**Background**

Builders of small handling and assembly machines want one robot to use several grippers without anyone stepping in. We supply components to those builders. We need a pneumatic robot tool changer with electrical contacts. One half stays on the robot's wrist and the other is bolted to a gripper. Machine builders mix halves bought at different times.

**Goals**

- Carry a payload of 5 kg.
- Stay closed at 0.49 MPa under peaks of 25 N m bending and 33 N m twist.
- Bring a gripper back to within 0.02 mm either way.
- Let any gripper half fit any robot half.
- Keep hold of the tool if the air fails.
- Pass six air lines at up to 0.68 MPa.
- Pass twenty signals, each 3 A at 50 V DC, on AWG 22 wires that the user solders.
- Dock when the robot arrives 1 mm off centre, and dock and release a tool standing 1 degree askew.

**Constraints**

- Volume: 300 pairs a year.
- Supply: 0.39 to 0.68 MPa, usually 0.49, from a valve on the arm that keeps its position at an emergency stop. Its two hoses end in M3 fittings, the six tool lines in M5 fittings.
- Surroundings: indoors, 0 to 50 °C.
- Size when coupled: at most 55 mm from the adapter's pocket floor to the gripper's face. The round body is at most 55 mm across, and the electrical side reaches at most 50 mm from the axis, hose fittings aside.
- Mass: at most 450 g for the pair.
- Robot side: an adapter with a 45 H7 pocket 4.5 mm deep, four M3 threads on a 40 mm circle and a 3 mm dowel hole on the same circle.
- Gripper side: four M5 screws on a 40 mm circle, a 3 mm dowel on that circle, and a 20 mm pilot up to 1.5 mm high.

**Design reasoning**

**What has to hold the faces together**

The weight is the small load: 5 kg is 49 N. Bending governs. The electrical side needs a flat on the rim, which I put 21 mm from the axis. A tongue on it reaches 22.5 mm, and the tool tips about that edge. Then 25 N m asks for 25 / 0.0225 = 1,110 N of pull.

A piston pulling directly needs 39.5 mm of bore for just 600 N at 0.49 MPa. That bore removes the bolts on their 40 mm circle. So I use a smaller piston and a wedge: a cam pushes steel balls outward, under a seat in the gripper half.

The bore is 26 mm, which gives 531 mm² × 0.49 MPa = 260 N. The locking ramp is 15 degrees and the seat slopes at 45 degrees where the balls bear, so the gain is 1 / tan 15° = 3.7, or 970 N without friction. With seals and greased balls I estimate 600 N, still to be tested. That is short of 1,110 N. A 30 mm bore would raise it only to about 800 N and would cut into the air drillings, which begin 14.75 mm from the axis. I keep 26 mm and carry the shortfall into the check.

**Three balls and a cam that remembers**

Three balls share the load even when sizes vary; with four, one can idle. They are quarter-inch balls in 6.45 mm radial holes, and a 6.2 mm mouth stops them from falling out. Each moves 1.6 mm outward to lock.

One 15 degree ramp would use 6 mm of stroke for that alone. A 35 degree entry ramp does most of the moving and the 15 degree ramp does the pulling. The whole stroke is then 6 mm, with the balls locked at 5.2 mm. The last 0.8 mm is kept for wear and error.

A spring behind the piston could hold the tool when the air fails. It would spend part of the spare height and resist every unlocking. I put a 1.7 mm band between the two ramps instead. It tapers back by 3 degrees, so a ball pressed inward draws the cam toward locked. The tool sinks about 0.15 mm and hangs there. This makes the seat's height critical, so every ring is gauged over balls.

The balls would dent plain cones, so both surfaces are hollow. The seat has a 6 mm radius, and the cam has three tracks of about 3.9 mm radius where the 3.175 mm ball locks. Ring and cam are stainless 420, hardened and ground.

**Boss guides, pins locate**

A boss fitted within 0.02 mm could centre the halves, but a tool tilted by 1 degree shifts it 4.3 × 0.0175 = 0.075 mm at the depth of the throat, and it would jam. My boss is 18.25 mm in an 18.6 mm throat and only guides. Its nose narrows to 13.6 mm, so it finds the throat from 2.5 mm off centre.

Two hardened pins on a 33 mm circle do the locating, with at least 0.012 mm of play. The gripper half is aluminium and the robot half steel. Over 30 °C their pitches part by 33 × 13 × 10⁻⁶ × 30 = 0.013 mm. Two round pins allow only 0.012 mm, so the pins are diamond-shaped with their lands across the radius, which allows 0.019 mm.

Twist puts 33 / (2 × 0.0165) = 1,000 N on each pin. The 4.02 mm shank then sees about 260 MPa in bending at the tool's face.

These two pins are symmetrical, so alone they would let a tool close half a turn wrong. The air lines would then cross, and the gripper could drop its part. So a third pin, a 3 mm dowel that stands 4 mm high like the others, enters a loose hole that the robot half has on the right side only. Half a turn wrong, it meets solid steel and keeps the halves 4 mm apart, where the balls face the ring's throat and can't move out.

**Steel above, aluminium below**

The robot half's body is one piece of stainless 420, hardened to 50 HRC: boss, ball holes and cylinder together. An aluminium body with a steel boss screwed in would be lighter. But the joint would sit in the 4 mm bulkhead, which also holds the rod seal's groove, and all the pull and bending would cross it.

The gripper half's body is 7075 aluminium, hard anodised. In steel its roughly 27 cm³ would add about 135 g and break the mass limit. A pressed-in ring takes the balls, and the lock pulls it against a shoulder.

At 300 pairs a year, the metal pieces that I make are turned from bar, some of them then milled, and the plastic ones are milled from plate. Only the rubber air bushings need a mould. The piston and the cylinder's cover are aluminium too.

**Air and current across the gap**

Six nitrile bushings stand on the robot half's face and enter 90 degree seats. They are squeezed 0.6 mm, so 0.45 mm remains when the tool hangs on the band. Each line turns from a radial M5 port into a 2.5 mm drilling. The lock air climbs through a slanted drilling to the space above the piston.

Twenty contacts in one row at 3 mm pitch would be about 60 mm wide. I use two blocks of ten on each half, stacked outward from the flat. The robot half has bought spring probes and the gripper half has gold-plated studs. The plastic faces stay 1 mm apart so that the metal faces meet first, and each probe is pressed 1.2 mm of its 1.8 mm. A small ledge on the flat's tongue sets the inner block's height without a gauge, and close screw holes hold the outer block level with it. The blocks are glass-filled PBT, which bears soldering.

The user solders and sleeves the wires with the blocks off the body, because the inner guard can't pass the outer block's cups. An acetal guard then slides over each block's cups, and its comb grips the wires.

**Putting it together**

In the robot half, the rod seal goes in first, then the piston with its seal from the robot's side. The balls are loaded from inside the boss. The cam follows from the tool's side and is clamped by its screw while a slot in the piston's crown is held. Then come dowel, cover seal, cover, bushings and contact blocks.

In the gripper half, the seat ring and closing plug go in from below and two set screws hold the plug. Pins and blocks follow. Bushings can be replaced from the coupling face, and the blocks come off with four screws on each half.

**Check against the brief**

- Payload 5 kg: met in plain lifting, 49 N against an estimated 480 N of pull at 0.39 MPa.
- Bending 25 N m with closed faces: missed. From 600 N, air of 0.49 MPa at six crossings takes 98 N, a hanging payload 49 N and the twenty probes 20 N; the remaining 433 N × 0.0225 m is about 10 N m. Even without friction, 970 N would leave 803 N, which gives only 18 N m. Above that the faces start to part, and what the lock then stands is to be tested.
- Twist 33 N m: met by the pins' shanks, 260 MPa where hardened 420 yields at about 1,480. If the adapter's bolts slip, the 3 mm dowel takes 1,650 N, or 233 MPa in shear. Its bending across the 2.5 mm cover and the pins' pressure on their aluminium seats must be worked out before release.
- Return within 0.02 mm: met on the axis, missed far from it. At the widest tolerances the play is 0.011 mm either way across the pins' line and 0.017 mm along it. The halves can also turn by that play, which gives 0.011 / 16.5 × 50 = 0.033 mm at 50 mm from the axis.
- Any half fits any other: missed at the extreme. At 20 °C the pitches differ by up to 0.010 mm of the 0.019 mm allowed, and the scatter from pressing in ring and pins, not yet measured, must fit in the rest. With every size at its limit and at 50 °C, a pair is at least 0.004 mm tight along the pins' line, which the pins must take elastically.
- Hold without air: provided by the band's shape, to be tested with a shaken tool.
- Six air lines: provided; leakage at 0.68 MPa to be tested.
- Twenty signals, 3 A at 50 V: provided, with probes of that rating. Heating with all twenty loaded is to be tested.
- Docking 1 mm off centre: met, 2.5 mm, if the tool can shift sideways in its stand. One degree askew: the boss has room, but the pins' release is to be tested.
- Coupled height: met, 48.5 mm of 55. Body: met, 49 mm of 55. Electrical side: met, 43 mm of 50, to the far edges of the screw heads.
- Mass: met by estimate, 400 g of 450.
- Indoors, 0 to 50 °C: met by the seals, as nitrile serves from about −30 to 100 °C; the pins' fit is the miss above.
- Supply and mounting interfaces: the M3 and M5 ports, the 44.98 mm spigot, both 40 mm circles and the 20 mm recess match. Unlocking at 0.39 MPa is to be tested. But the adapter must be cut back beside the contact blocks, because the guards end only 3 mm from it and the wires need a way out. That stays open until the buyer agrees to it.

One weak spot remains. I estimate 3.0 GPa between ball and seat at 0.49 MPa and up to 3.9 GPa at full pressure. Hardened 420 begins to yield under a ball near 1.6 × 1,480 MPa = 2.4 GPa, so the seat's 6 mm radius must come closer to the ball's before release, and denting needs a test.

The model that follows doesn't have steps 1 and 2 yet. All three hold up its release, since later halves must fit the first ones:

1. Bending: flatten the cam's locking ramp until the lock is measured to pull 1,110 + 98 + 49 + 20 = 1,277 N, plus what the squeezed bushings push back. It may cost easy unlocking, the seat must hug the balls more closely because 3.0 GPa would become 3.9 at 0.49 MPa, and the longer stroke must fit in the 6.5 mm of height and 50 g that are left.
2. Fit at 50 °C: make one locating pin round, which allows 0.006 mm, and narrow the other's lands until they allow at least 0.019 + 0.004 − 0.006 = 0.017 mm, plus the scatter measured in how far pressing in the ring and pins spreads the pins.
3. Return: ask the buyer whether 0.033 mm at 50 mm from the axis will do, because closer pins would bind when warm.

design.py (build123d, millimetres) builds the pieces and their assembly, and ends with product, the parts list, where each made piece names the folder of its shop programs. Its other words: bodies: what moves as one, the first standing still; joins: how the copies of a body hold; joints: a tree, each at 0 in the pose drawn; after: joints that move first; stops: copies that meet at the end of a range; followers: pushed along until they touch; cables: drawn only; order: each copy with the way it comes from, and how far; show: about six seconds of the product at work; stands: false if it is held, hung or bolted down; mounted: what a wall, door or bench holds; hosted: borne by the machine named in part_of; pushed: stays until it is moved on; bends: pressed aside as the other moves; part_of: the larger machine; yearly: how many are made in a year; spec: the ratings, loads, sizes and flows of such a product; turn: leaves its place by turning; aside: pushed off its place meanwhile; drives: what moves each axis; tools: tool points with their payload; tolerances: datums, sizes and fits that matter, by piece. Part 1 of 2:

FILE: design.py
"""Pneumatic robot tool changer for 5 kg: master plate and tool plate, each with twenty signal contacts.

The pieces of both halves share one frame, that of the coupled pair: the origin lies in the middle
of the coupling faces, +z points to the robot, and the contact blocks stand out toward -y.
"""

from math import cos, pi, radians, sin, sqrt, tan

from build123d import *


# ---------------------------------------------------------------- both plates
BODY_D = 49
EDGE = 0.3  # edge break and lead-in
PLAY = 0.03  # running and locating fits, off the shaft
PRESS = 0.02  # pins pressed into reamed holes
FLAT = 21  # centre to the flat for the contact blocks
KEY_W, KEY_H = 14, 1.5  # tongue on the flat and on each block
KEY_PLAY = 0.1
LEDGE_H, LEDGE_L = 0.5, 1.2  # step on the tongue, which the block's back stops on
NOTCH_W, NOTCH_DEPTH = 3, 3  # alignment notch, opposite the blocks
BOLT_CIRCLE = 40
BOLT_ANGLES = (45, 135, 225, 315)
DOWEL_D, DOWEL_ANGLE = 3, 270  # on the bolt circle: H7 in the tool plate, a press fit in the master
PIN_CIRCLE, PIN_ANGLES = 33, (72, 252)
AIR_SPREAD = 27
AIR_R_MIDDLE, AIR_R_OUTER = 17.5, 16
AIR_D = 2.5
PORT_THREAD, PORT_SPOT_D = 5, 9.5  # M5 push-in fittings, hexagons to 8 across flats
PORT_FACE = 23  # centre to the spot faces
PORT_LEVEL = 11.5  # from the coupling face
# Blind threads are drawn to the tap's tip; the full thread ends two to three pitches sooner, and past the screw's end.
PORT_THREAD_DEPTH, PORT_DEPTH, AIR_DEPTH = 6.2, 7.5, PORT_LEVEL + 0.5  # ISO 16030 ports
PITCH = {3: 0.5, 4: 0.7, 5: 0.8}  # ISO metric coarse
DRILL_POINT = 140
SCREW = 3  # all bought screws are M3, set with threadlocker

# ---------------------------------------------------------------- master body
MASTER_H = 19.5
MASTER_CHAMFER = 0.8
SPIGOT_D, SPIGOT_H = 44.98, 2.5  # 45 h7, in the wrist adapter's 45 H7 pocket, 4.5 deep, whose floor bears on the cover
SHOULDER_ROOT = 0.5  # at the feet of spigot and cylinder, for the quench
RING_BORE, BOSS_PLAY = 18.6, 0.35  # the boss only guides, so that a tool 1.5 degrees askew comes off freely; the pins locate
BOSS_D, BOSS_L = RING_BORE - BOSS_PLAY, 16
BOSS_TIP_D, BOSS_NOSE, BOSS_ROOT = 13.6, 2, 0.8
CAM_BORE = 10
BULKHEAD_Z, CYLINDER_FLOOR = 1.5, 5.5
CYLINDER_D, ROD_D = 26, 7
ROD_BORE = 7.1  # clear of the rod, which the piston and the cam guide
CYLINDER_LEAD, SEAL_LEAD = 1.2, 20  # lead-in for the seals, length and angle
RELIEF_D, RELIEF_Z = 26.6, 16.8  # above the piston seal's travel: on its way in the seal passes the riser's mouth unsqueezed
RELIEF_RAMP = (RELIEF_D - CYLINDER_D) / 2 / tan(radians(SEAL_LEAD))
BOLT_D, BOLT_HEAD_D, BOLT_HEAD_DEPTH = 3.4, 6, 3.5  # for ISO 4762 M3
PIN_HOLE_MOUTH = 6.4
PIN_HOLE_DEPTH = 5
SUPPLY_THREAD, SUPPLY_THREAD_DEPTH, SUPPLY_D = 3, 5.5, 1.5  # ISO 16030 M3 lock and unlock ports, on spot faces like the others
LOCK_PORT, UNLOCK_PORT = (90 - AIR_SPREAD, 13.5), (90 + AIR_SPREAD, 6.5)  # angle and height
RISER_R, RISER_SLANT = 17.3, 40  # the lock air climbs from the end of its port into the relief above the piston

# ---------------------------------------------------------------- seals
CORD = 1.5
GROOVE_W, GROOVE_DEPTH = 2, 1.25
PISTON_SEAL_D, COVER_SEAL_D = CYLINDER_D - 2 * CORD, CYLINDER_D + 1
COVER_GROOVE_D, COVER_GROOVE_DEPTH = COVER_SEAL_D + 2 * CORD, 1.15
ROD_SEAL_Z = (BULKHEAD_Z + CYLINDER_FLOOR) / 2

# ---------------------------------------------------------------- cylinder cover
COVER_D, COVER_T, COVER_PILOT_H = 44.8, 2.5, 2
COVER_Z = MASTER_H + SPIGOT_H
COVER_SCREW_R, COVER_SCREW_ANGLES = 18, (20, 110, 200, 290)
COVER_SCREW_L, COVER_SCREW_SUNK = 6, 0.1
COVER_THREAD_DEPTH, COVER_HOLE_DEPTH = 5.5, 6.5
COVER_DOWEL_D = DOWEL_D + PLAY  # reamed: the cover bears the dowel right up to the adapter
SUNK_HEAD_D, SUNK_HEAD_H = 6.72, 1.86  # ISO 10642 M3
DOWEL_L, DOWEL_SEAT = 12, 6  # in the body; the rest passes the cover into the adapter
DOWEL_GRIP, DOWEL_VENT_D = 0.01, 2.8  # m6 in a ground hole, with a shoulder under it

# ---------------------------------------------------------------- lock
BALL_D, BALL_Z, BALL_ANGLES = 6.35, -7, (270, 30, 150)  # quarter-inch balls, evenly spaced
BALL_HOLE_D, BALL_MOUTH_D = 6.45, 6.2  # the narrower mouth keeps the ball in
BALL_LIP = 8.75  # centre to the back of the mouth's lip
BALL_IN, BALL_LOCKED, BALL_OUT = 6.05, 7.65, 8.05  # centre to the ball's centre: drawn in, on the seat, at the lip
STROKE, LOCK_STROKE = 6, 5.2  # the rest takes up 0.24 of error and wear in the seat's height
ENTRY_ANGLE, LOCK_ANGLE = 35, 15  # the ramps of the cam's tracks
TRACK_AXIS = 8.5  # centre to the axis about which a track is hollowed
NECK_R, LAND_R = 2.85, 4.8  # centre to a track's bottom at its two ends
# Without air the tool sinks 0.15 and the balls lie behind a ridge, on a band whose back taper draws the cam toward locked
BAND_L, BAND_TAPER, RIDGE_CLEAR = 1.7, 3, 0.09
CAM_TOP, CAM_SOCKET, CAM_HOLE_D = 1, 1.5, 4.1
CAM_SCREW_HEAD_D, CAM_SCREW_HEAD_H = 9.8, 5
CAM_SCREW_THREAD, CAM_SCREW_L, CAM_SCREW_THREAD_L = 4, 17, 8
SLOT_W, SLOT_DEPTH, SLOT_ANGLE = 1, 1.2, 52
PISTON_H, PISTON_PLAY = 4, 0.08
HUB_D, HUB_H, CROWN_D = 12, 1, 10  # the piston's end stops
ROD_THREAD_DEPTH, ROD_HOLE_DEPTH = 9, 10.5

BALL_R = BALL_D / 2
BALL_SAG = (BALL_HOLE_D - BALL_D) / 2  # a loaded ball lies on the floor of its hole
CAM_D = CAM_BORE - PLAY
CAM_TIP = CAM_SCREW_HEAD_H - BOSS_L
WEDGE_R = BALL_LOCKED - BALL_R * cos(radians(LOCK_ANGLE))  # where a locked ball bears on the cam
WEDGE_Z = BALL_Z - BALL_SAG + LOCK_STROKE + BALL_R * sin(radians(LOCK_ANGLE))
LAND_Z = WEDGE_Z + (LAND_R - WEDGE_R) / tan(radians(LOCK_ANGLE))
RIDGE_R = BALL_LOCKED - RIDGE_CLEAR - BALL_R
BAND_R = RIDGE_R - BAND_L * tan(radians(BAND_TAPER))
BAND_TOP = WEDGE_Z - (WEDGE_R - BAND_R) / tan(radians(LOCK_ANGLE))
RIDGE_Z = BAND_TOP - BAND_L
ENTRY_Z = RIDGE_Z - (RIDGE_R - NECK_R) / tan(radians(ENTRY_ANGLE))
TRACK = [(TRACK_AXIS - r, z) for r, z in (
    (NECK_R, CAM_TIP), (NECK_R, ENTRY_Z), (RIDGE_R, RIDGE_Z), (BAND_R, BAND_TOP), (LAND_R, LAND_Z), (LAND_R, CAM_TOP))]
ROD_END = CAM_TOP - CAM_SOCKET
HUB_Z = CYLINDER_FLOOR + STROKE
PISTON_Z = HUB_Z + HUB_H
PISTON_SEAL_Z = PISTON_Z + PISTON_H / 2
CROWN_TOP = COVER_Z - COVER_PILOT_H

# ---------------------------------------------------------------- air bushings
BUSHING_D, BUSHING_NOSE = 6.9, 1.7
BUSHING_SQUEEZE = 0.6  # the seat pushes the head back so far, and the stem gives
BUSHING_FLANGE, BUSHING_DEPTH = 0.6, 4.5  # from the coupling face to the back of the head, and of the stem
RECESS_D, RECESS_DEPTH = 7, 1.4  # leaves the head room to go back
BUSHING_POCKET_D, BUSHING_STEM_D = 5, 5.05
BUSHING_STEM_BORE = 3  # the squeezed stem swells inward and still leaves the air its way
RIB_D, RIB_L, RIBS = 5.4, 1, 2  # barbed ribs that seal and hold the stem in its pocket
AIR_SEAT_D = 6.5  # 90 degree seat in the tool plate

# ---------------------------------------------------------------- tool plate
TOOL_H, TOOL_CHAMFER = 24, 0.4
MOUTH_D, THROAT_D, MOUTH_DEPTH = 23.6, 19.2, 2.2
RING_D, RING_PRESS, RING_TOP, RING_BOTTOM = 26, 0.05, -3, -16.5
SEAT_ARC, SEAT_ANGLE = 6, 45  # the seat is hollow like a bearing's race; its slope where a locked ball bears
SEAT_R = BALL_LOCKED - (SEAT_ARC - BALL_R) * sin(radians(SEAT_ANGLE))  # the centre of its arc
SEAT_Z = BALL_Z - BALL_SAG - (SEAT_ARC - BALL_R) * cos(radians(SEAT_ANGLE))
RING_ROOM_D = 2 * (SEAT_R + SEAT_ARC)
TOOL_THREAD, TOOL_THREAD_DEPTH = 5, 10  # M5 for the gripper's bolts
PIN_D, PIN_H = 5, 4
PIN_TIP_D, PIN_TAPER = 3.4, 1.3
PIN_PLAY = 0.012  # ground pin in a ground hole
PIN_ACROSS, PIN_LAND_ANGLE = 4.7, 40  # diamond section: the two pins hold the tool within 0.006 across their line and 0.01 along it
PIN_LAND_H, PIN_RELIEF = 1.5, 0.1  # above its short land the pin tapers, so that it doesn't wedge
PIN_SHANK_D, PIN_SHANK_L, PIN_SEAT_DEPTH = 4, 6, 7.5
PIN_SPREAD = 0.015  # the pins' seats are reamed so much closer together; pressing in ring and pins spreads them to the master's pitch
TURN_PIN_ANGLE = 102  # third pin, a dowel on the pin circle: half a turn wrong, it meets the master's solid face
TURN_SEAT_D, TURN_SEAT_DEPTH = 2.99, 9.5  # reamed tight for the m6 dowel, which is pressed in until it stands PIN_H high
TURN_HOLE_D, TURN_HOLE_MOUTH = 4.5, 5.5  # in the master, loose, so that this pin doesn't locate
PLUG_BOTTOM, PLUG_BORE, PLUG_DISH = 0.2 - TOOL_H, 13, 1.5
PLUG_RECESS_D, PLUG_RECESS_DEPTH = 20, 1.5  # 20 H8, centres the gripper
PLUG_GROOVE_D, PLUG_GROOVE_W = 24, 3.4
SET_SCREW_Z, SET_SCREW_ANGLES = -20, (0, 180)
SET_SCREW_L = 10

# ---------------------------------------------------------------- contact blocks
BLOCK_W, BLOCK_T, BLOCK_CORNER = 25.5, 8.5, 0.4
BLOCK_SETBACK = 0.5  # behind the coupling face, so that the metal faces meet first
PROBE_BLOCK_H, CONTACT_BLOCK_H, GUARD_H = 9.5, 7.5, 7
BLOCK_SCREW_X, BLOCK_SCREW_BACK = 10, 4.5  # from the middle, and from the block's back
BLOCK_SCREW_L = 22
BLOCK_HOLE_D = 3.1  # close on the screws, which hold the outer block level with the inner one
BLOCK_THREAD_DEPTH, BLOCK_HOLE_DEPTH = 7, 8
CONTACT_PITCH, CONTACT_COLUMNS, FIRST_ROW = 3, 5, 3.5
ROOM_W, ROOM_DEPTH, ROOM_CORNER = 15, 7.8, 1.6  # in the guard, round the sleeved solder cups
COMB_T, COMB_SLOT = 2, 1.4  # the guard's back; each slot pinches two AWG 22 wires of 1.6 across
CONTACT_HEAD_D, CONTACT_HEAD_H, CONTACT_TOP_D, CONTACT_CROWN = 2, 0.4, 0.8, 1.2
CONTACT_HOLE_D, CONTACT_GRIP = 1.6, 0.02  # the knurl stands above this
CUP_D, CUP_L, CUP_BORE, CUP_DEPTH = 1.55, 4, 0.9, 2.2  # solder cup for AWG 22 wire
PLUNGER_D, PLUNGER_OUT = 2.1, 1.8
PLUNGER_STROKE = 1.8  # two thirds of it are used
PROBE_WELL_D, PROBE_WELL_DEPTH, PROBE_HOLE_D = 2.3, 2.5, 1.8
PROBE_COLLAR_D, PROBE_COLLAR_H = 2.2, 0.5
PROBE_BARB_D, PROBE_BARB_L, PROBE_BARB_Z = 1.9, 1.5, 4
PROBE_STEM_D, PROBE_CHAMBER_D, PROBE_SLIDER_L = 1.1, 1.45, 2

# ---------------------------------------------------------------- close tolerances, as coated, so that any tool plate fits any master
GROUND_BAND, CUT_BAND = 0.01, 0.02  # either way, on what sets the seat's height over the balls
TRAVEL_BAND = 0.03  # either way, on what sets the cam's place when unlocked
GROUND_ZONE, REAMED_ZONE = 0.008, 0.012  # position of the second pin's hole and of the bore from the first pin's hole, in the master and in the tool plate
PIN_SHANK_BAND = [-0.002, 0.003]  # stays tight in the warm aluminium

# ---------------------------------------------------------------- where the robot holds the master
HOVER = 61  # above the tool plate, before it docks
SWING = 146  # of the wrist, from there
WRIST_AT = (-19.6, 18, TOOL_H + HOVER)
WRIST_AZIMUTH, WRIST_RISE = 140, 34.5


def polar(radius, angle):
    return radius * cos(radians(angle)), radius * sin(radians(angle))


BOLTS = [polar(BOLT_CIRCLE / 2, a) for a in BOLT_ANGLES]
DOWEL = polar(BOLT_CIRCLE / 2, DOWEL_ANGLE)
PINS = [polar(PIN_CIRCLE / 2, a) for a in PIN_ANGLES]
PIN_SEATS = [polar((PIN_CIRCLE - PIN_SPREAD) / 2, a) for a in PIN_ANGLES]
TURN_PIN = polar(PIN_CIRCLE / 2, TURN_PIN_ANGLE)
COVER_SCREWS = [polar(COVER_SCREW_R, a) for a in COVER_SCREW_ANGLES]
AIR_LINES = [(AIR_R_OUTER if k else AIR_R_MIDDLE, side + k * AIR_SPREAD) for side in (0, 180) for k in (-1, 0, 1)]
AIR_HOLES = [polar(r, a) for r, a in AIR_LINES]
CONTACTS = [((k - (CONTACT_COLUMNS - 1) / 2) * CONTACT_PITCH, -FIRST_ROW - row * CONTACT_PITCH) for row in (0, 1) for k in range(CONTACT_COLUMNS)]
OUTER_ROW = CONTACTS[CONTACT_COLUMNS:]
TRACK_AXES = [polar(TRACK_AXIS, a) for a in BALL_ANGLES]
BLOCK_YS = (-FLAT, -FLAT - BLOCK_T)
PROBE_BACK = BLOCK_SETBACK + PROBE_BLOCK_H
CONTACT_BACK = -BLOCK_SETBACK - CONTACT_BLOCK_H
MASTER_LEDGE, TOOL_LEDGE = PROBE_BACK, CONTACT_BACK - LEDGE_L  # their lower faces
MASTER_SCREWS = [(x, z) for z in (PROBE_BACK - BLOCK_SCREW_BACK, PROBE_BACK + GUARD_H / 2) for x in (-BLOCK_SCREW_X, BLOCK_SCREW_X)]
TOOL_SCREWS = [(x, z) for z in (CONTACT_BACK + BLOCK_SCREW_BACK, CONTACT_BACK - GUARD_H / 2) for x in (-BLOCK_SCREW_X, BLOCK_SCREW_X)]


# ================================================================ features
def radial(angle, radius, z):
    """A place round the axis, its z axis pointing outward."""
    return Location(Plane((*polar(radius, angle), z), x_dir=(0, 0, 1), z_dir=(*polar(1, angle), 0)))


def on_flat(x, y, z):
    """A place on the blocks' side, its z axis pointing outward."""
    return Location((x, y, z), (90, 0, 0))


def downward(x, y, z):
    return Location((x, y, z), (180, 0, 0))


def section(points, rounds=()):
    """Half section through the axis, from (radius, height) points; rounds: (point, fillet radius)."""
    with BuildSketch(Plane.XZ) as half:
        with BuildLine():
            Polyline(*points, close=True)
        make_face()
        for point, radius in rounds:
            fillet(half.vertices().sort_by_distance((*point, 0))[0], radius)
    return half.sketch


def point_length(d):
    return d / 2 / tan(radians(DRILL_POINT / 2))


def tap_drill(thread):
    return thread - PITCH[thread]


def drilled(d, depth, mouth=None):
    """Blind hole with its drill point, and a 90 degree lead-in of diameter mouth."""
    if mouth:
        CounterSinkHole(d / 2, mouth / 2, depth, 90)
    else:
        Cylinder(d / 2, depth, align=(Align.CENTER, Align.CENTER, Align.MAX), mode=Mode.SUBTRACT)
    with Locations((0, 0, -depth)):
        Cone(0, d / 2, point_length(d), align=(Align.CENTER, Align.CENTER, Align.MAX), mode=Mode.SUBTRACT)


def tapped(thread, thread_depth, depth):
    CounterSinkHole(thread / 2, (thread + EDGE) / 2, thread_depth, 90)
    drilled(tap_drill(thread), depth)


def port(thread, thread_depth):
    """Spot face and thread for an air fitting."""
    Cylinder(PORT_SPOT_D / 2, BODY_D / 2 - FLAT, align=(Align.CENTER, Align.CENTER, Align.MIN), mode=Mode.SUBTRACT)
    tapped(thread, thread_depth, PORT_DEPTH)


def tongue(height):
    """Corners of a tongue's section, from y = 0 outward, with its two chamfers."""
    half, flank = (KEY_W - KEY_PLAY) / 2, KEY_H - EDGE
    top = half - (height - flank)
    return [(-half, 0), (-half, -flank), (-top, -height), (top, -height), (half, -flank), (half, 0)]


def rim_features(screws, port_z, ledge_z):
    """What both plates have round the rim: keyed flat with its ledge and threads, notch and six ports."""
    with BuildSketch() as waste:
        with Locations((0, -FLAT)):
            Rectangle(BODY_D, BODY_D / 2, align=(Align.CENTER, Align.MAX))
            Polygon(*tongue(KEY_H), align=None, mode=Mode.SUBTRACT)
        with Locations((0, BODY_D / 2 - NOTCH_DEPTH + NOTCH_W)):
            SlotOverall(2 * NOTCH_W, NOTCH_W, rotation=90)
    extrude(waste.sketch, amount=BODY_D, both=True, mode=Mode.SUBTRACT)
    with BuildSketch(Plane(origin=(0, -FLAT, ledge_z))) as ledge:
        Polygon(*tongue(KEY_H + LEDGE_H), align=None)
    extrude(ledge.sketch, amount=LEDGE_L)
    with Locations(*[on_flat(x, -FLAT, z) for x, z in screws]):
        tapped(SCREW, BLOCK_THREAD_DEPTH, BLOCK_HOLE_DEPTH)
    with Locations(*[radial(a, PORT_FACE, port_z) for _, a in AIR_LINES]):
        port(PORT_THREAD, PORT_THREAD_DEPTH)


# ================================================================ master plate
def make_master_body():
    """Boss, ball carrier and air cylinder in one piece."""
    rim, boss, bore, rod, cylinder = BODY_D / 2, BOSS_D / 2, CAM_BORE / 2, ROD_BORE / 2, CYLINDER_D / 2
    root, ledge = ROD_D / 2 + GROOVE_DEPTH, COVER_Z - COVER_GROOVE_DEPTH
    half = section([
        (bore + EDGE / 2, -BOSS_L), (BOSS_TIP_D / 2, -BOSS_L), (boss, BOSS_NOSE - BOSS_L), (boss, 0),
        (rim - MASTER_CHAMFER, 0), (rim, MASTER_CHAMFER), (rim, MASTER_H - EDGE), (rim - EDGE, MASTER_H),
        (SPIGOT_D / 2, MASTER_H), (SPIGOT_D / 2, COVER_Z - EDGE), (SPIGOT_D / 2 - EDGE, COVER_Z),
        (COVER_GROOVE_D / 2, COVER_Z), (COVER_GROOVE_D / 2, ledge),
        (cylinder + CYLINDER_LEAD * tan(radians(SEAL_LEAD)), ledge), (RELIEF_D / 2, ledge - CYLINDER_LEAD + RELIEF_RAMP),
        (RELIEF_D / 2, RELIEF_Z), (cylinder, RELIEF_Z - RELIEF_RAMP), (cylinder, CYLINDER_FLOOR),
        (rod + EDGE, CYLINDER_FLOOR), (rod, CYLINDER_FLOOR - EDGE),
        (rod, ROD_SEAL_Z + GROOVE_W / 2), (root, ROD_SEAL_Z + GROOVE_W / 2),
        (root, ROD_SEAL_Z - GROOVE_W / 2), (rod, ROD_SEAL_Z - GROOVE_W / 2),
        (rod, BULKHEAD_Z), (bore, BULKHEAD_Z), (bore, EDGE / 2 - BOSS_L),
    ], rounds=[((boss, 0), BOSS_ROOT), ((SPIGOT_D / 2, MASTER_H), SHOULDER_ROOT), ((cylinder, CYLINDER_FLOOR), SHOULDER_ROOT)])
    with BuildPart() as body:
        revolve(half, Axis.Z)
        rim_features(MASTER_SCREWS, PORT_LEVEL, MASTER_LEDGE)
        # Coupling face
        with Locations(*[downward(x, y, 0) for x, y in BOLTS]):
            CounterBoreHole(BOLT_D / 2, BOLT_HEAD_D / 2, BOLT_HEAD_DEPTH, COVER_Z)
        with Locations(downward(*DOWEL, 0)):
            CounterSinkHole(DOWEL_VENT_D / 2, (DOWEL_D + EDGE) / 2, COVER_Z, 90)
        with Locations(*[downward(x, y, 0) for x, y in PINS]):
            drilled(PIN_D, PIN_HOLE_DEPTH, PIN_HOLE_MOUTH)
        with Locations(downward(*TURN_PIN, 0)):
            drilled(TURN_HOLE_D, PIN_HOLE_DEPTH, TURN_HOLE_MOUTH)
        with Locations(*[downward(x, y, 0) for x, y in AIR_HOLES]):
            CounterBoreHole(BUSHING_POCKET_D / 2, RECESS_D / 2, RECESS_DEPTH, BUSHING_DEPTH)
            drilled(AIR_D, AIR_DEPTH)
        # Ball holes
        with Locations(*[radial(a, BALL_LIP, BALL_Z) for a in BALL_ANGLES]):
            Hole(BALL_MOUTH_D / 2, BALL_R)
            Cylinder(BALL_HOLE_D / 2, BALL_MOUTH_D, align=(Align.CENTER, Align.CENTER, Align.MAX), mode=Mode.SUBTRACT)
        # Lock and unlock ports
        with Locations(*[radial(a, PORT_FACE, z) for a, z in (LOCK_PORT, UNLOCK_PORT)]):
            port(SUPPLY_THREAD, SUPPLY_THREAD_DEPTH)
        with Locations(radial(UNLOCK_PORT[0], PORT_FACE, UNLOCK_PORT[1])):
            Hole(SUPPLY_D / 2, PORT_FACE - cylinder + 1)
        with Locations(radial(LOCK_PORT[0], RISER_R, LOCK_PORT[1]) * Rotation(0, 90 + RISER_SLANT, 0)):
            Cylinder(SUPPLY_D / 2, cylinder, align=(Align.CENTER, Align.CENTER, Align.MIN), mode=Mode.SUBTRACT)
        # Seat for the dowel and threads for the cover
        with Locations((*DOWEL, COVER_Z)):
            CounterSinkHole(DOWEL_D / 2, (DOWEL_D + EDGE) / 2, DOWEL_SEAT, 90)
        with Locations(*[(x, y, COVER_Z) for x, y in COVER_SCREWS]):
            tapped(SCREW, COVER_THREAD_DEPTH, COVER_HOLE_DEPTH)
    return body.part


def make_cover():
    """Closes the cylinder at the robot's side; its pilot is the piston's upper stop"""
    rim, pilot, top = COVER_D / 2, (CYLINDER_D - PISTON_PLAY) / 2, COVER_Z + COVER_T
    half = section([
        (0, CROWN_TOP), (pilot - EDGE, CROWN_TOP), (pilot, CROWN_TOP + EDGE), (pilot, COVER_Z),
        (rim - EDGE, COVER_Z), (rim, COVER_Z + EDGE), (rim, top - EDGE), (rim - EDGE, top), (0, top),
    ])
    with BuildPart() as cover:
        revolve(half, Axis.Z)
        with Locations(*[(x, y, top) for x, y in BOLTS]):
            Hole(BOLT_D / 2)
        with Locations((*DOWEL, top)):
            CounterSinkHole(COVER_DOWEL_D / 2, (COVER_DOWEL_D + EDGE) / 2, counter_sink_angle=90)
        with Locations(*[(x, y, top) for x, y in COVER_SCREWS]):
            CounterSinkHole(BOLT_D / 2, SUNK_HEAD_D / 2 + COVER_SCREW_SUNK, counter_sink_angle=90)
    return cover.part


def make_piston():
    """Head and rod; the slot in the crown holds it while the cam screw is tightened"""
    rod, head, top = (ROD_D - PLAY) / 2, (CYLINDER_D - PISTON_PLAY) / 2, PISTON_Z + PISTON_H
    root = CYLINDER_D / 2 - GROOVE_DEPTH
    half = section([
        (0, ROD_END), (rod - EDGE, ROD_END), (rod, ROD_END + EDGE / tan(radians(SEAL_LEAD))), (rod, HUB_Z),
        (HUB_D / 2, HUB_Z), (HUB_D / 2, PISTON_Z), (head - EDGE, PISTON_Z), (head, PISTON_Z + EDGE),
        (head, PISTON_SEAL_Z - GROOVE_W / 2), (root, PISTON_SEAL_Z - GROOVE_W / 2),
        (root, PISTON_SEAL_Z + GROOVE_W / 2), (head, PISTON_SEAL_Z + GROOVE_W / 2),
        (head, top - EDGE), (head - EDGE, top), (CROWN_D / 2, top),
        (CROWN_D / 2, CROWN_TOP - EDGE), (CROWN_D / 2 - EDGE, CROWN_TOP), (0, CROWN_TOP),
    ])
    with BuildPart() as piston:
        revolve(half, Axis.Z)
        with Locations(downward(0, 0, ROD_END)):
            tapped(CAM_SCREW_THREAD, ROD_THREAD_DEPTH, ROD_HOLE_DEPTH)
        with Locations((0, 0, CROWN_TOP)):
            Box(CYLINDER_D, SLOT_W, 2 * SLOT_DEPTH, mode=Mode.SUBTRACT)
    return piston.part


def make_cam():
    """Slides in the boss, keyed by the balls. Each runs in a hollow track: neck, entry ramp, safety band, locking ramp and land"""
    outer, hole, socket = CAM_D / 2, CAM_HOLE_D / 2, ROD_D / 2
    half = section([
        (hole, CAM_TIP), (outer - EDGE, CAM_TIP), (outer, CAM_TIP + EDGE), (outer, CAM_TOP - EDGE), (outer - EDGE, CAM_TOP),
        (socket + EDGE, CAM_TOP), (socket, CAM_TOP - EDGE), (socket, ROD_END), (hole, ROD_END),
    ])
    hollow = section([(0, CAM_TIP), *TRACK, (0, CAM_TOP)])
    with BuildPart() as track:
        revolve(hollow, Axis.Z)
    with BuildPart() as cam:
        revolve(half, Axis.Z)
        with Locations(*TRACK_AXES):
            add(track.part, mode=Mode.SUBTRACT)
    return cam.part


def make_cam_screw():
    """Slotted screw, set with threadlocker, that clamps the cam to the rod; its head closes the end of the boss."""
    head, shank, end = CAM_SCREW_HEAD_D / 2, CAM_SCREW_THREAD / 2, CAM_TIP + CAM_SCREW_L
    lead = PITCH[CAM_SCREW_THREAD] / 2 + EDGE / 2
    half = section([
        (0, -BOSS_L), (head - EDGE / 2, -BOSS_L), (head, EDGE / 2 - BOSS_L), (head, CAM_TIP - EDGE), (head - EDGE, CAM_TIP),
        (shank, CAM_TIP), (shank, end - lead), (shank - lead, end), (0, end),
    ])
    with BuildPart() as screw:
        revolve(half, Axis.Z)
        with Locations((0, 0, -BOSS_L)):
            Box(2 * CAM_SCREW_HEAD_D, SLOT_W, 2 * SLOT_DEPTH, mode=Mode.SUBTRACT)
    return screw.part


def make_air_bushing():
    """Rubber nose that seals one air line in its conical seat, and follows the seat when the tool sinks onto the cam's band."""
    bore, flange, stem, rib = AIR_D / 2, BUSHING_D / 2, BUSHING_STEM_D / 2, RIB_D / 2
    proud = BUSHING_SQUEEZE - (BUSHING_D - AIR_SEAT_D) / 2
    rib_zs = [BUSHING_DEPTH - k * RIB_L for k in range(RIBS, 0, -1)]
    half = section([
        (bore, -BUSHING_NOSE), (flange + proud - BUSHING_NOSE, -BUSHING_NOSE), (flange, -proud), (flange, BUSHING_FLANGE), (stem, BUSHING_FLANGE),
        *[corner for z in rib_zs for corner in ((stem, z), (rib, z), (rib, z + EDGE))],
        (stem, BUSHING_DEPTH), (BUSHING_STEM_BORE / 2, BUSHING_DEPTH), (BUSHING_STEM_BORE / 2, BUSHING_FLANGE), (bore, BUSHING_FLANGE),
    ])
    with BuildPart() as bushing:
        revolve(half, Axis.Z)
    return bushing.part


# ================================================================ tool plate
def make_tool_body():
    """Carries the gripper; the lip under its mouth takes the seat ring's pull."""
    rim, ring = BODY_D / 2, RING_D / 2
    half = section([
        (MOUTH_D / 2, 0), (rim - TOOL_CHAMFER, 0), (rim, -TOOL_CHAMFER), (rim, TOOL_CHAMFER - TOOL_H), (rim - TOOL_CHAMFER, -TOOL_H),
        (ring + TOOL_CHAMFER, -TOOL_H), (ring, TOOL_CHAMFER - TOOL_H), (ring, RING_TOP), (THROAT_D / 2, RING_TOP), (THROAT_D / 2, -MOUTH_DEPTH),
    ])
    with BuildPart() as body:
        revolve(half, Axis.Z)
        rim_features(TOOL_SCREWS, -PORT_LEVEL, TOOL_LEDGE)
        # Coupling face
        with Locations(*AIR_HOLES):
            drilled(AIR_D, AIR_DEPTH, AIR_SEAT_D)
        with Locations(*PIN_SEATS):
            drilled(PIN_SHANK_D, PIN_SEAT_DEPTH, PIN_SHANK_D + EDGE)
        with Locations(TURN_PIN):
            drilled(TURN_SEAT_D, TURN_SEAT_DEPTH, DOWEL_D + EDGE)
        with Locations(*BOLTS):
            CounterSinkHole(tap_drill(TOOL_THREAD) / 2, (tap_drill(TOOL_THREAD) + EDGE) / 2, TOOL_H, 90)
        with Locations(Location((*DOWEL, 0)), downward(*DOWEL, -TOOL_H)):
            CounterSinkHole(DOWEL_D / 2, (DOWEL_D + EDGE) / 2, TOOL_H, 90)
        # Threads for the gripper
        with Locations(*[downward(x, y, -TOOL_H) for x, y in BOLTS]):
            CounterSinkHole(TOOL_THREAD / 2, (TOOL_THREAD + EDGE) / 2, TOOL_THREAD_DEPTH, 90)
        # Threads for the plug's set screws
        with Locations(*[radial(a, rim, SET_SCREW_Z) for a in SET_SCREW_ANGLES]):
            CounterSinkHole(SCREW / 2, SCREW / 2 + EDGE, rim - ring + 1, 90)
    return body.part


def make_seat_ring():
    """Hardened liner: its throat guides the boss, and the balls pull on the hollow seat below it."""
    outer, throat, room = (RING_D + RING_PRESS) / 2, RING_BORE / 2, RING_ROOM_D / 2
    lip = (throat, SEAT_Z + sqrt(SEAT_ARC ** 2 - (throat - SEAT_R) ** 2))
    with BuildPart() as ring:
        with BuildSketch(Plane.XZ):
            with BuildLine():
                Polyline(
                    lip, (throat, RING_TOP - EDGE), (throat + EDGE, RING_TOP), (outer - 2 * EDGE, RING_TOP), (outer, RING_TOP - 4 * EDGE),
                    (outer, RING_BOTTOM + EDGE), (outer - EDGE, RING_BOTTOM), (room, RING_BOTTOM), (room, SEAT_Z),
                )
                TangentArc((room, SEAT_Z), lip, tangent=(0, 1))
            make_face()
        revolve(axis=Axis.Z)
    return ring.part


def make_plug():
    """Ring that backs the seat ring and centres the gripper; the cam screw's head dips into its open bore"""
    outer, root, recess, bore = (RING_D - PLAY) / 2, PLUG_GROOVE_D / 2, PLUG_RECESS_D / 2, PLUG_BORE / 2
    upper, lower, roof = SET_SCREW_Z + PLUG_GROOVE_W / 2, SET_SCREW_Z - PLUG_GROOVE_W / 2, PLUG_BOTTOM + PLUG_RECESS_DEPTH
    half = section([
        (RING_ROOM_D / 2, RING_BOTTOM), (outer - EDGE, RING_BOTTOM), (outer, RING_BOTTOM - EDGE),
        (outer, upper), (root, upper), (root, lower), (outer, lower), (outer, PLUG_BOTTOM + EDGE), (outer - EDGE, PLUG_BOTTOM),
        (recess + EDGE, PLUG_BOTTOM), (recess, PLUG_BOTTOM + EDGE), (recess, roof), (bore, roof), (bore, RING_BOTTOM - PLUG_DISH),
    ])
    with BuildPart() as plug:
        revolve(half, Axis.Z)
    return plug.part


def pin_diamond():
    """Corners of the locating pin's section; x lies along the plate's radius."""
    land = polar(PIN_D / 2, 90 - PIN_LAND_ANGLE)
    tip = PIN_ACROSS / 2
    far = tip * land[1] / (tip - land[0])
    return [(tip, 0), (0, far), (-tip, 0), (0, -far)]


def make_locating_pin():
    """Diamond pin; the two of them centre and clock the halves and carry their twist."""
    head, shank = (PIN_D - PIN_PLAY) / 2, (PIN_SHANK_D + PRESS) / 2
    half = section([
        (0, PIN_H), (PIN_TIP_D / 2, PIN_H), (head - PIN_RELIEF, PIN_H - PIN_TAPER), (head, PIN_LAND_H), (head, 0),
        (shank, 0), (shank, 2 * EDGE - PIN_SHANK_L), (shank - EDGE, -PIN_SHANK_L), (0, -PIN_SHANK_L),
    ])
    with BuildPart() as pin:
        revolve(half, Axis.Z)
        with BuildSketch():
            Circle(PIN_D)
            Polygon(*pin_diamond(), align=None, mode=Mode.SUBTRACT)
        extrude(amount=PIN_H, mode=Mode.SUBTRACT)
    return pin.part


# ================================================================ contact blocks
def keyed_block(height, screw_z):
    """The blank that all blocks share: from y = 0 outward, z = 0 up, with groove, tongue and two screw holes."""
    with BuildSketch(Plane.XZ) as outline:
        with Locations((0, height / 2)):
            RectangleRounded(BLOCK_W, height, BLOCK_CORNER)
    extrude(outline.sketch, amount=BLOCK_T)
    with BuildSketch(Plane(origin=(0, -BLOCK_T, 0))) as key:
        Polygon(*tongue(KEY_H), align=None)
    extrude(key.sketch, amount=height)
    Box(KEY_W, KEY_H + KEY_PLAY, height, align=(Align.CENTER, Align.MAX, Align.MIN), mode=Mode.SUBTRACT)
    with Locations(*[on_flat(x, 0, screw_z) for x in (-BLOCK_SCREW_X, BLOCK_SCREW_X)]):
        Hole(BLOCK_HOLE_D / 2)


def make_probe_block():
    """Carries ten spring probes; its face is at z = 0."""
    with BuildPart() as block:
        keyed_block(PROBE_BLOCK_H, PROBE_BLOCK_H - BLOCK_SCREW_BACK)
        with Locations(*[downward(x, y, 0) for x, y in CONTACTS]):
            CounterBoreHole(PROBE_HOLE_D / 2, PROBE_WELL_D / 2, PROBE_WELL_DEPTH)
    return block.part


def make_contact_block():
    """Carries ten fixed contacts; its back is at z = 0."""
    with BuildPart() as block:
        keyed_block(CONTACT_BLOCK_H, BLOCK_SCREW_BACK)
        with Locations(*CONTACTS):
            Hole(CONTACT_HOLE_D / 2)
    return block.part


def make_terminal_guard():
    """Second tier, its back at z = 0. It slides sideways over ten cups once they are soldered and sleeved, and its comb grips their wires."""
    with BuildPart() as guard:
        keyed_block(GUARD_H, GUARD_H / 2)
        # Room for the cups, open toward the block and the groove
        with BuildSketch(Plane.XZ):
            with Locations((0, COMB_T)):
                RectangleRounded(ROOM_W, 2 * GUARD_H, ROOM_CORNER, align=(Align.CENTER, Align.MIN))
        extrude(amount=ROOM_DEPTH, mode=Mode.SUBTRACT)
        # Comb
        with BuildSketch():
            with Locations(*[(x, 0) for x, _ in OUTER_ROW]):
                SlotCenterToCenter(2 * (FIRST_ROW + CONTACT_PITCH), COMB_SLOT, rotation=90)
        extrude(amount=GUARD_H, mode=Mode.SUBTRACT)
    return guard.part


def make_contact():
    """Fixed contact with a low crown, a knurled shank and a solder cup; z = 0 under its head."""
    head, shank, cup = CONTACT_HEAD_D / 2, (CONTACT_HOLE_D + CONTACT_GRIP) / 2, CUP_D / 2
    end = -CONTACT_BLOCK_H - CUP_L
    half = section([
        (0, CONTACT_HEAD_H), (CONTACT_TOP_D / 2, CONTACT_HEAD_H), (head, CONTACT_HEAD_H / 4), (head, 0),
        (shank, 0), (shank, EDGE - CONTACT_BLOCK_H), (cup, -CONTACT_BLOCK_H), (cup, end), (0, end),
    ], rounds=[((CONTACT_TOP_D / 2, CONTACT_HEAD_H), CONTACT_CROWN)])
    with BuildPart() as contact:
        revolve(half, Axis.Z)
        with Locations(downward(0, 0, end)):
            drilled(CUP_BORE, CUP_DEPTH)
    return contact.part


# ================================================================ bought parts
def make_probe_barrel():
    """Fixed part of a spring probe, held between its collar and its barb; z = 0 at the block's face."""
    barrel, mouth, chamber = PROBE_HOLE_D / 2, (PROBE_STEM_D + 2 * PLAY) / 2, PROBE_CHAMBER_D / 2
    front, end = PROBE_WELL_DEPTH - PROBE_COLLAR_H, PROBE_BLOCK_H + CUP_L
    half = section([
        (mouth, front), (PROBE_COLLAR_D / 2, front), (PROBE_COLLAR_D / 2, PROBE_WELL_DEPTH), (barrel, PROBE_WELL_DEPTH),
        (barrel, PROBE_BARB_Z), (PROBE_BARB_D / 2, PROBE_BARB_Z), (PROBE_BARB_D / 2, PROBE_BARB_Z + PROBE_BARB_L), (barrel, PROBE_BARB_Z + PROBE_BARB_L + EDGE),
        (barrel, PROBE_BLOCK_H - EDGE), (CUP_D / 2, PROBE_BLOCK_H), (CUP_D / 2, end), (CUP_BORE / 2, end), (CUP_BORE / 2, end - CUP_DEPTH),
        (0, end - CUP_DEPTH), (0, PROBE_BLOCK_H - 1), (chamber, PROBE_BLOCK_H - 1), (chamber, PROBE_WELL_DEPTH), (mouth, PROBE_WELL_DEPTH),
    ])
    with BuildPart() as part:
        revolve(half, Axis.Z)
    return part.part


def make_probe_plunger():
    """Moving part of a spring probe, fully out."""
    head, stem, slider = PLUNGER_D / 2, PROBE_STEM_D / 2, PROBE_CHAMBER_D / 2 - PLAY
    neck, top = PROBE_WELL_DEPTH - PROBE_COLLAR_H - PLUNGER_STROKE, PROBE_WELL_DEPTH + PROBE_SLIDER_L
    half = section([
        (0, -PLUNGER_OUT), (head, -PLUNGER_OUT), (head, neck), (stem, neck), (stem, PROBE_WELL_DEPTH), (slider, PROBE_WELL_DEPTH), (slider, top), (0, top),
    ], rounds=[((head, -PLUNGER_OUT), head - PLAY)])
    with BuildPart() as part:
        revolve(half, Axis.Z)
    return part.part


def hex_socket(z, across, depth):
    with BuildSketch(Plane.XY.offset(z)) as key:
        RegularPolygon(across / 2, 6, major_radius=False)
    extrude(key.sketch, amount=-depth, mode=Mode.SUBTRACT)


def make_block_screw():
    """ISO 4762 M3."""
    half = section([(0, 3), (2.5, 3), (2.75, 2.7), (2.75, 0), (1.5, 0), (1.5, 0.35 - BLOCK_SCREW_L), (1.15, -BLOCK_SCREW_L), (0, -BLOCK_SCREW_L)])
    with BuildPart() as screw:
        revolve(half, Axis.Z)
        hex_socket(3, 2.5, 1.65)
    return screw.part


def make_cover_screw():
    """ISO 10642 M3."""
    half = section([(0, 0), (SUNK_HEAD_D / 2, 0), (1.5, -SUNK_HEAD_H), (1.5, 0.3 - COVER_SCREW_L), (1.2, -COVER_SCREW_L), (0, -COVER_SCREW_L)])
    with BuildPart() as screw:
        revolve(half, Axis.Z)
        hex_socket(0, 2, 1.3)
    return screw.part


def make_set_screw():
    """ISO 4026 M3."""
    half = section([(0, 0), (1.5, 0), (1.5, 0.35 - SET_SCREW_L), (1.15, -SET_SCREW_L), (0, -SET_SCREW_L)])
    with BuildPart() as screw:
        revolve(half, Axis.Z)
        hex_socket(0, 1.5, 2)
    return screw.part


def make_dowel():
    """ISO 8734 3 m6, hardened."""
    with BuildPart() as dowel:
        Cylinder((DOWEL_D + DOWEL_GRIP) / 2, DOWEL_L, align=(Align.CENTER, Align.CENTER, Align.MIN))
        chamfer(dowel.edges().filter_by(GeomType.CIRCLE), EDGE)
    return dowel.part


def make_ball():
    with BuildPart() as ball:
        Sphere(BALL_R)
    return ball.part


def make_o_ring(bore):
    with BuildPart() as ring:
        Torus((bore + CORD) / 2, CORD / 2)
    return ring.part

# ================================================================ the two halves in the robot's cell
WRIST_AXIS = (*polar(cos(radians(WRIST_RISE)), WRIST_AZIMUTH), sin(radians(WRIST_RISE)))
TOOL = Location((0, 0, TOOL_H))
MASTER = Location(WRIST_AT) * Location((0, 0, 0), WRIST_AXIS, SWING) * Location(-Vector(WRIST_AT)) * Location((0, 0, TOOL_H + HOVER))
ALL_CONTACTS = [(x, y + row) for y in BLOCK_YS for x, row in CONTACTS]
SCREW_SEAT = -FLAT - 2 * BLOCK_T

if __name__ == "__main__":
    probe_block, contact_block, guard = make_probe_block(), make_contact_block(), make_terminal_guard()
    barrel, plunger, contact = make_probe_barrel(), make_probe_plunger(), make_contact()
    bushing, ball, pin = make_air_bushing(), make_ball(), make_locating_pin()
    block_screw, cover_screw, set_screw = make_block_screw(), make_cover_screw(), make_set_screw()
    assembly = Compound(children=[
        TOOL * make_tool_body(),  # Tool body-1
        TOOL * make_seat_ring(),  # Seat ring-1
        TOOL * make_plug(),  # Closing plug-1
        *[TOOL * radial(a, PLUG_GROOVE_D / 2 + SET_SCREW_L, SET_SCREW_Z) * set_screw for a in SET_SCREW_ANGLES],  # Set screw
        *[TOOL * Location((x, y, 0), (0, 0, a)) * pin for (x, y), a in zip(PIN_SEATS, PIN_ANGLES)],  # Locating pin
        *[TOOL * Location((0, y, CONTACT_BACK)) * contact_block for y in BLOCK_YS],  # Contact block
        *[TOOL * Location((x, y, -BLOCK_SETBACK)) * contact for x, y in ALL_CONTACTS],  # Contact
        *[TOOL * Location((0, y, CONTACT_BACK - GUARD_H)) * guard for y in BLOCK_YS],  # Terminal guard
        *[TOOL * on_flat(x, SCREW_SEAT, z) * block_screw for x, z in TOOL_SCREWS],  # Block screw
        MASTER * make_master_body(),  # Master body-1
        MASTER * Location((0, 0, ROD_SEAL_Z)) * make_o_ring(ROD_D),  # Rod seal-1
        MASTER * make_piston(),  # Piston-1
        MASTER * Location((0, 0, PISTON_SEAL_Z)) * make_o_ring(PISTON_SEAL_D),  # Piston seal-1
        MASTER * make_cam(),  # Cam-1
        MASTER * Location((0, 0, 0), (0, 0, SLOT_ANGLE)) * make_cam_screw(),  # Cam screw-1
        *[MASTER * radial(a, BALL_IN, BALL_Z) * ball for a in BALL_ANGLES],  # Ball
        MASTER * Location((0, 0, COVER_Z - COVER_GROOVE_DEPTH / 2)) * make_o_ring(COVER_SEAL_D),  # Cover seal-1
        MASTER * make_cover(),  # Cylinder cover-1
        *[MASTER * Location((x, y, COVER_Z + COVER_T - COVER_SCREW_SUNK)) * cover_screw for x, y in COVER_SCREWS],  # Cover screw
        MASTER * Location((*DOWEL, COVER_Z - DOWEL_SEAT)) * make_dowel(),  # Dowel-1
        TOOL * Location((*TURN_PIN, PIN_H - DOWEL_L)) * make_dowel(),  # Dowel-2
        *[MASTER * Location((x, y, 0)) * bushing for x, y in AIR_HOLES],  # Air bushing
        *[MASTER * Location((0, y, BLOCK_SETBACK)) * probe_block for y in BLOCK_YS],  # Probe block
        *[MASTER * Location((x, y, BLOCK_SETBACK)) * barrel for x, y in ALL_CONTACTS],  # Probe barrel
        *[MASTER * Location((x, y, BLOCK_SETBACK)) * plunger for x, y in ALL_CONTACTS],  # Probe plunger
        *[MASTER * Location((0, y, PROBE_BACK + GUARD_H), (0, 180, 0)) * guard for y in BLOCK_YS],  # Terminal guard
        *[MASTER * on_flat(x, SCREW_SEAT, z) * block_screw for x, z in MASTER_SCREWS],  # Block screw
    ])


def at(x, y, z):
    """A point of the master, in the cell."""
    return list((MASTER * Location((x, y, z))).position)


def way(x, y, z):
    """A direction of the master, in the cell."""
    return list(Vector(at(x, y, z)) - Vector(at(0, 0, 0)))


def copies(name, last, first=1):
    return [f"{name}-{k}" for k in range(first, last + 1)]


def thread(male, d, start, end):
    return {"male": male, "d": d, "pitch": PITCH[d], "from": list(start), "to": list(end)}


PROBES = range(1, len(ALL_CONTACTS) + 1)
BALLS = range(1, len(BALL_ANGLES) + 1)
PROBE = f"spring contact probe 3 A 50 V, {PLUNGER_STROKE} mm stroke, 1 N, gold plated, with press-in barb and solder cup"
PUSH, PEAK_PUSH = (round(pi / 4 * CYLINDER_D ** 2 * mpa) for mpa in (0.49, 0.68))  # of the piston, at the usual and the highest pressure
SEATED_STROKE = round(LOCK_STROKE - BALL_SAG - BALL_SAG / tan(radians(LOCK_ANGLE)), 2)  # the balls touch the seat, before they take load
UP, DOWN, OUT = [0, 0, 1], [0, 0, -1], [0, -1, 0]
TO_ROBOT, TO_TOOL, TO_BLOCKS = way(*UP), way(*DOWN), way(*OUT)

product = {
    "name": "Robot tool changer, 5 kg, with 20 signal contacts",
    "yearly": 300,
    "part_of": "industrial robot arm",
    "pieces": {
        "Tool body": {"folder": "tool_body", "material": "aluminium 7075-T6", "finish": "#a29c92 anodised aluminium"},
        "Seat ring": {"folder": "seat_ring", "material": "stainless steel 420", "finish": "blackened steel"},
        "Closing plug": {"folder": "closing_plug", "material": "aluminium 7075-T6", "finish": "#a29c92 anodised aluminium"},
        "Locating pin": {"folder": "locating_pin", "material": "stainless steel 420", "finish": "#75696a steel"},
        "Contact block": {"folder": "contact_block", "material": "PBT-GF30 V0", "finish": "white plastic"},  # bears soldering
        "Contact": {"folder": "contact", "material": "brass C360", "finish": "gold"},
        "Terminal guard": {"folder": "terminal_guard", "material": "acetal (POM)", "finish": "white plastic"},
        "Master body": {"folder": "master_body", "material": "stainless steel 420", "finish": "stainless steel"},
        "Piston": {"folder": "piston", "material": "aluminium 7075-T6", "finish": "#a29c92 anodised aluminium",
                   "threads": [thread(False, CAM_SCREW_THREAD, (0, 0, ROD_END), (0, 0, ROD_END + ROD_THREAD_DEPTH))]},
        "Cam": {"folder": "cam", "material": "stainless steel 420", "finish": "stainless steel"},
        "Cam screw": {"folder": "cam_screw", "material": "stainless steel 303", "finish": "stainless steel",
                      "threads": [thread(True, CAM_SCREW_THREAD, (0, 0, CAM_TIP + CAM_SCREW_L), (0, 0, CAM_TIP + CAM_SCREW_L - CAM_SCREW_THREAD_L))]},
        "Cylinder cover": {"folder": "cylinder_cover", "material": "aluminium 7075-T6", "finish": "anodised aluminium"},
        "Air bushing": {"folder": "air_bushing", "material": "rubber NBR", "finish": "black rubber"},
        "Probe block": {"folder": "probe_block", "material": "PBT-GF30 V0", "finish": "white plastic"},
        "Probe barrel": {"bought": PROBE, "material": "brass", "finish": "gold", "grams": 0.13},
        "Probe plunger": {"bought": PROBE, "material": "brass", "finish": "gold", "grams": 0.09},
        "Ball": {"bought": f"BALL {BALL_D}"},
        "Rod seal": {"bought": f"ORING {ROD_D}x{CORD}", "material": "rubber NBR"},
        "Piston seal": {"bought": f"ORING {PISTON_SEAL_D}x{CORD}", "material": "rubber NBR"},
        "Cover seal": {"bought": f"ORING {COVER_SEAL_D}x{CORD}", "material": "rubber NBR"},
        "Dowel": {"bought": f"dowel pin ISO 8734 {DOWEL_D} m6 x {DOWEL_L}, hardened to 60 HRC", "material": "bearing steel 100Cr6", "finish": "steel", "grams": 0.66},
        "Block screw": {"bought": f"ISO4762 M3x{BLOCK_SCREW_L}", "finish": "blackened steel"},
        "Cover screw": {"bought": f"ISO10642 M3x{COVER_SCREW_L}", "finish": "blackened steel"},
        "Set screw": {"bought": f"ISO4026 M3x{SET_SCREW_L}", "finish": "blackened steel"},
    },
    "bodies": {
        "tool plate": ["Tool body-1"],
        "master plate": [
            "Master body-1", "Rod seal-1", "Cover seal-1", "Cylinder cover-1", "Dowel-1", *copies("Cover screw", 4), *copies("Air bushing", 6),
            *copies("Probe block", 2), *copies("Probe barrel", 20), *copies("Terminal guard", 4, 3), *copies("Block screw", 8, 5),
        ],
        "piston": ["Piston-1", "Piston seal-1", "Cam-1", "Cam screw-1"],
        **{f"ball {k}": [f"Ball-{k}"] for k in BALLS},
        **{f"plunger {k}": [f"Probe plunger-{k}"] for k in PROBES},
    },
    "joins": [
        ["Seat ring-1", "Tool body-1", "press"],
        ["Dowel-1", "Master body-1", "press"],
        ["Dowel-2", "Tool body-1", "press"],
        *[[name, "Tool body-1", "press"] for name in copies("Locating pin", 2)],
        *[[name, "Master body-1", "press"] for name in copies("Air bushing", 6)],
        *[[f"Contact-{k}", f"Contact block-{(k - 1) // len(CONTACTS) + 1}", "press"] for k in PROBES],
        *[[f"Probe barrel-{k}", f"Probe block-{(k - 1) // len(CONTACTS) + 1}", "press"] for k in PROBES],
    ],
    "joints": [
        # The robot's own move: its wrist swings the master over the tool, and its arm lowers it into the bore.
        {"name": "dock", "type": "turn-slide", "on": "tool plate", "moves": "master plate", "at": list(WRIST_AT), "axis": DOWN, "about": list(WRIST_AXIS),
         "range": {"slide": [0, HOVER], "turn": [-SWING, 0]}, "after": {"dock.turn": -SWING}, "hosted": True},
        {"name": "lock", "type": "slide", "on": "master plate", "moves": "piston", "at": at(0, 0, PISTON_SEAL_Z), "axis": TO_TOOL, "range": [0, STROKE]},
        *[{"name": f"ball {k}", "type": "slide", "on": "master plate", "moves": f"ball {k}", "at": at(*polar(BALL_IN, a), BALL_Z),
           "axis": way(*polar(1, a), 0), "range": [0, BALL_OUT - BALL_IN]} for k, a in zip(BALLS, BALL_ANGLES)],
        *[{"name": f"probe {k}", "type": "slide", "on": "master plate", "moves": f"plunger {k}", "at": at(x, y, PROBE_WELL_DEPTH),
           "axis": TO_ROBOT, "range": [0, PLUNGER_STROKE]} for k, (x, y) in zip(PROBES, ALL_CONTACTS)],
    ],
    "stops": [
        {"joint": "dock.slide", "at": HOVER, "between": ["Master body-1", "Tool body-1"]},
        {"joint": "lock", "at": 0, "between": ["Piston-1", "Cylinder cover-1"]},
        {"joint": "lock", "at": STROKE, "between": ["Piston-1", "Master body-1"]},
    ],
    # The cam pushes the loose balls out; the seat and the mouth push them back in. Each probe's own spring holds it on its contact.
    "followers": [
        *[{"joint": f"ball {k}", "between": [f"Ball-{k}", "Cam-1", "Seat ring-1", "Tool body-1"], "pushed": True} for k in BALLS],
        *[{"joint": f"probe {k}", "between": [f"Probe plunger-{k}", f"Contact-{k}"], "toward": -1} for k in PROBES],
    ],
    "bends": [[name, "Tool body-1"] for name in copies("Air bushing", 6)],
    # Ramp and seat multiply the piston's push by 3.7, or by 2.3 with the friction of seals and greased balls: 600 N of pull at 0.49 MPa.
    # A ball then presses with 2.4 GPa on its track and 3.0 on the seat; at 0.68 MPa and without friction, with 3.1 and 3.9.
    "drives": [{"joint": "lock", "by": ["Master body-1", "Piston-1"], "rated": PUSH, "peak": PEAK_PUSH, "speed": 25}],
    "tools": [{"on": "Master body-1", "at": at(0, 0, -TOOL_H), "payload_kg": 5}],
    "order": [
        {"put": ["Tool body-1"]},
        {"put": ["Seat ring-1"], "from": DOWN, "travel": 25},
        {"put": ["Closing plug-1"], "from": DOWN, "travel": 12},
        *[{"put": [f"Set screw-{k + 1}"], "from": [*polar(1, a), 0], "travel": 16} for k, a in enumerate(SET_SCREW_ANGLES)],
        {"put": copies("Locating pin", 2), "from": UP, "travel": 10},
        {"put": ["Dowel-2"], "from": UP, "travel": 12},
        *[step for k in (1, 2) for step in (
            {"group": f"contacts {k}", "steps": [
                {"put": [f"Contact block-{k}"]},
                {"put": copies("Contact", 10 * k, 10 * k - 9), "from": UP, "travel": 14},
                {"put": [f"Terminal guard-{k}"], "from": OUT, "travel": 12},
            ]},
            {"put": [f"@contacts {k}"], "from": OUT, "travel": 12},
        )],
        {"put": copies("Block screw", 4), "from": OUT, "travel": 26},
        {"group": "master", "steps": [
            {"put": ["Master body-1"]},
            {"put": ["Rod seal-1"], "from": TO_ROBOT, "travel": 25},
            {"group": "piston", "steps": [{"put": ["Piston-1"]}, {"put": ["Piston seal-1"], "from": TO_ROBOT, "travel": 10}]},
            {"put": ["@piston"], "from": TO_ROBOT, "travel": 28},
            *[{"put": [f"Ball-{k}"], "path": [way(*polar(1 - BALL_IN, a), 0), way(0, 0, -BOSS_L)]} for k, a in zip(BALLS, BALL_ANGLES)],
            {"put": ["Cam-1"], "from": TO_TOOL, "travel": 22,
             "aside": {f"Ball-{k}": way(*polar(BALL_OUT - BALL_IN, a), 0) for k, a in zip(BALLS, BALL_ANGLES)}},
            {"put": ["Cam screw-1"], "from": TO_TOOL, "travel": 26},
            {"put": ["Dowel-1"], "from": TO_ROBOT, "travel": 10},
            {"put": ["Cover seal-1"], "from": TO_ROBOT, "travel": 10},
            {"put": ["Cylinder cover-1"], "from": TO_ROBOT, "travel": 12},
            {"put": copies("Cover screw", 4), "from": TO_ROBOT, "travel": 10},
            {"put": copies("Air bushing", 6), "from": TO_TOOL, "travel": 22},
            *[step for k in (1, 2) for step in (
                {"group": f"probes {k}", "steps": [
                    {"put": [f"Probe block-{k}"]},
                    *[{"put": [f"Probe barrel-{n}", f"Probe plunger-{n}"], "from": TO_TOOL, "travel": 16} for n in range(10 * k - 9, 10 * k + 1)],
                    {"put": [f"Terminal guard-{k + 2}"], "from": TO_BLOCKS, "travel": 12},
                ]},
                {"put": [f"@probes {k}"], "from": TO_BLOCKS, "travel": 12},
            )],
            {"put": copies("Block screw", 8, 5), "from": TO_BLOCKS, "travel": 26},
        ]},
        {"put": ["@master"], "from": UP, "travel": 20},
    ],
    "show": [
        {"move": {"dock.turn": -SWING}, "seconds": 0.9},
        {"move": {"dock.slide": HOVER}, "seconds": 1},
        {"move": {"lock": SEATED_STROKE}, "seconds": 1},
        {"move": {"lock": 0}, "seconds": 0.6},
        {"move": {"dock.slide": HOVER - PIN_H}, "seconds": 1.1, "steady": True},
        {"move": {"dock.slide": 0}, "seconds": 0.7},
        {"move": {"dock.turn": 0}, "seconds": 0.8},
        {"move": {"lock": STROKE}, "seconds": 1},
        {"move": {"lock": 0}, "seconds": 0.5},
    ],
    # Air: 0.39 to 0.68 MPa from a double-solenoid 5/2 valve on the arm to the lock and unlock ports. That valve stays put at an
    # emergency stop, and the cam's band holds the tool if the pressure is lost. Six utility lines cross from M5 port to M5 port.
    # Current: nothing in the changer draws any. Twenty circuits of 50 V DC and 3 A each run from a solder cup on the master through
    # probe and contact to a solder cup on the tool plate. The wires belong to arm and gripper: they are soldered and
    # sleeved with the guards off, and leave through the guards' combs. The wrist adapter is cut back on that side to let them pass.
    "cables": [],
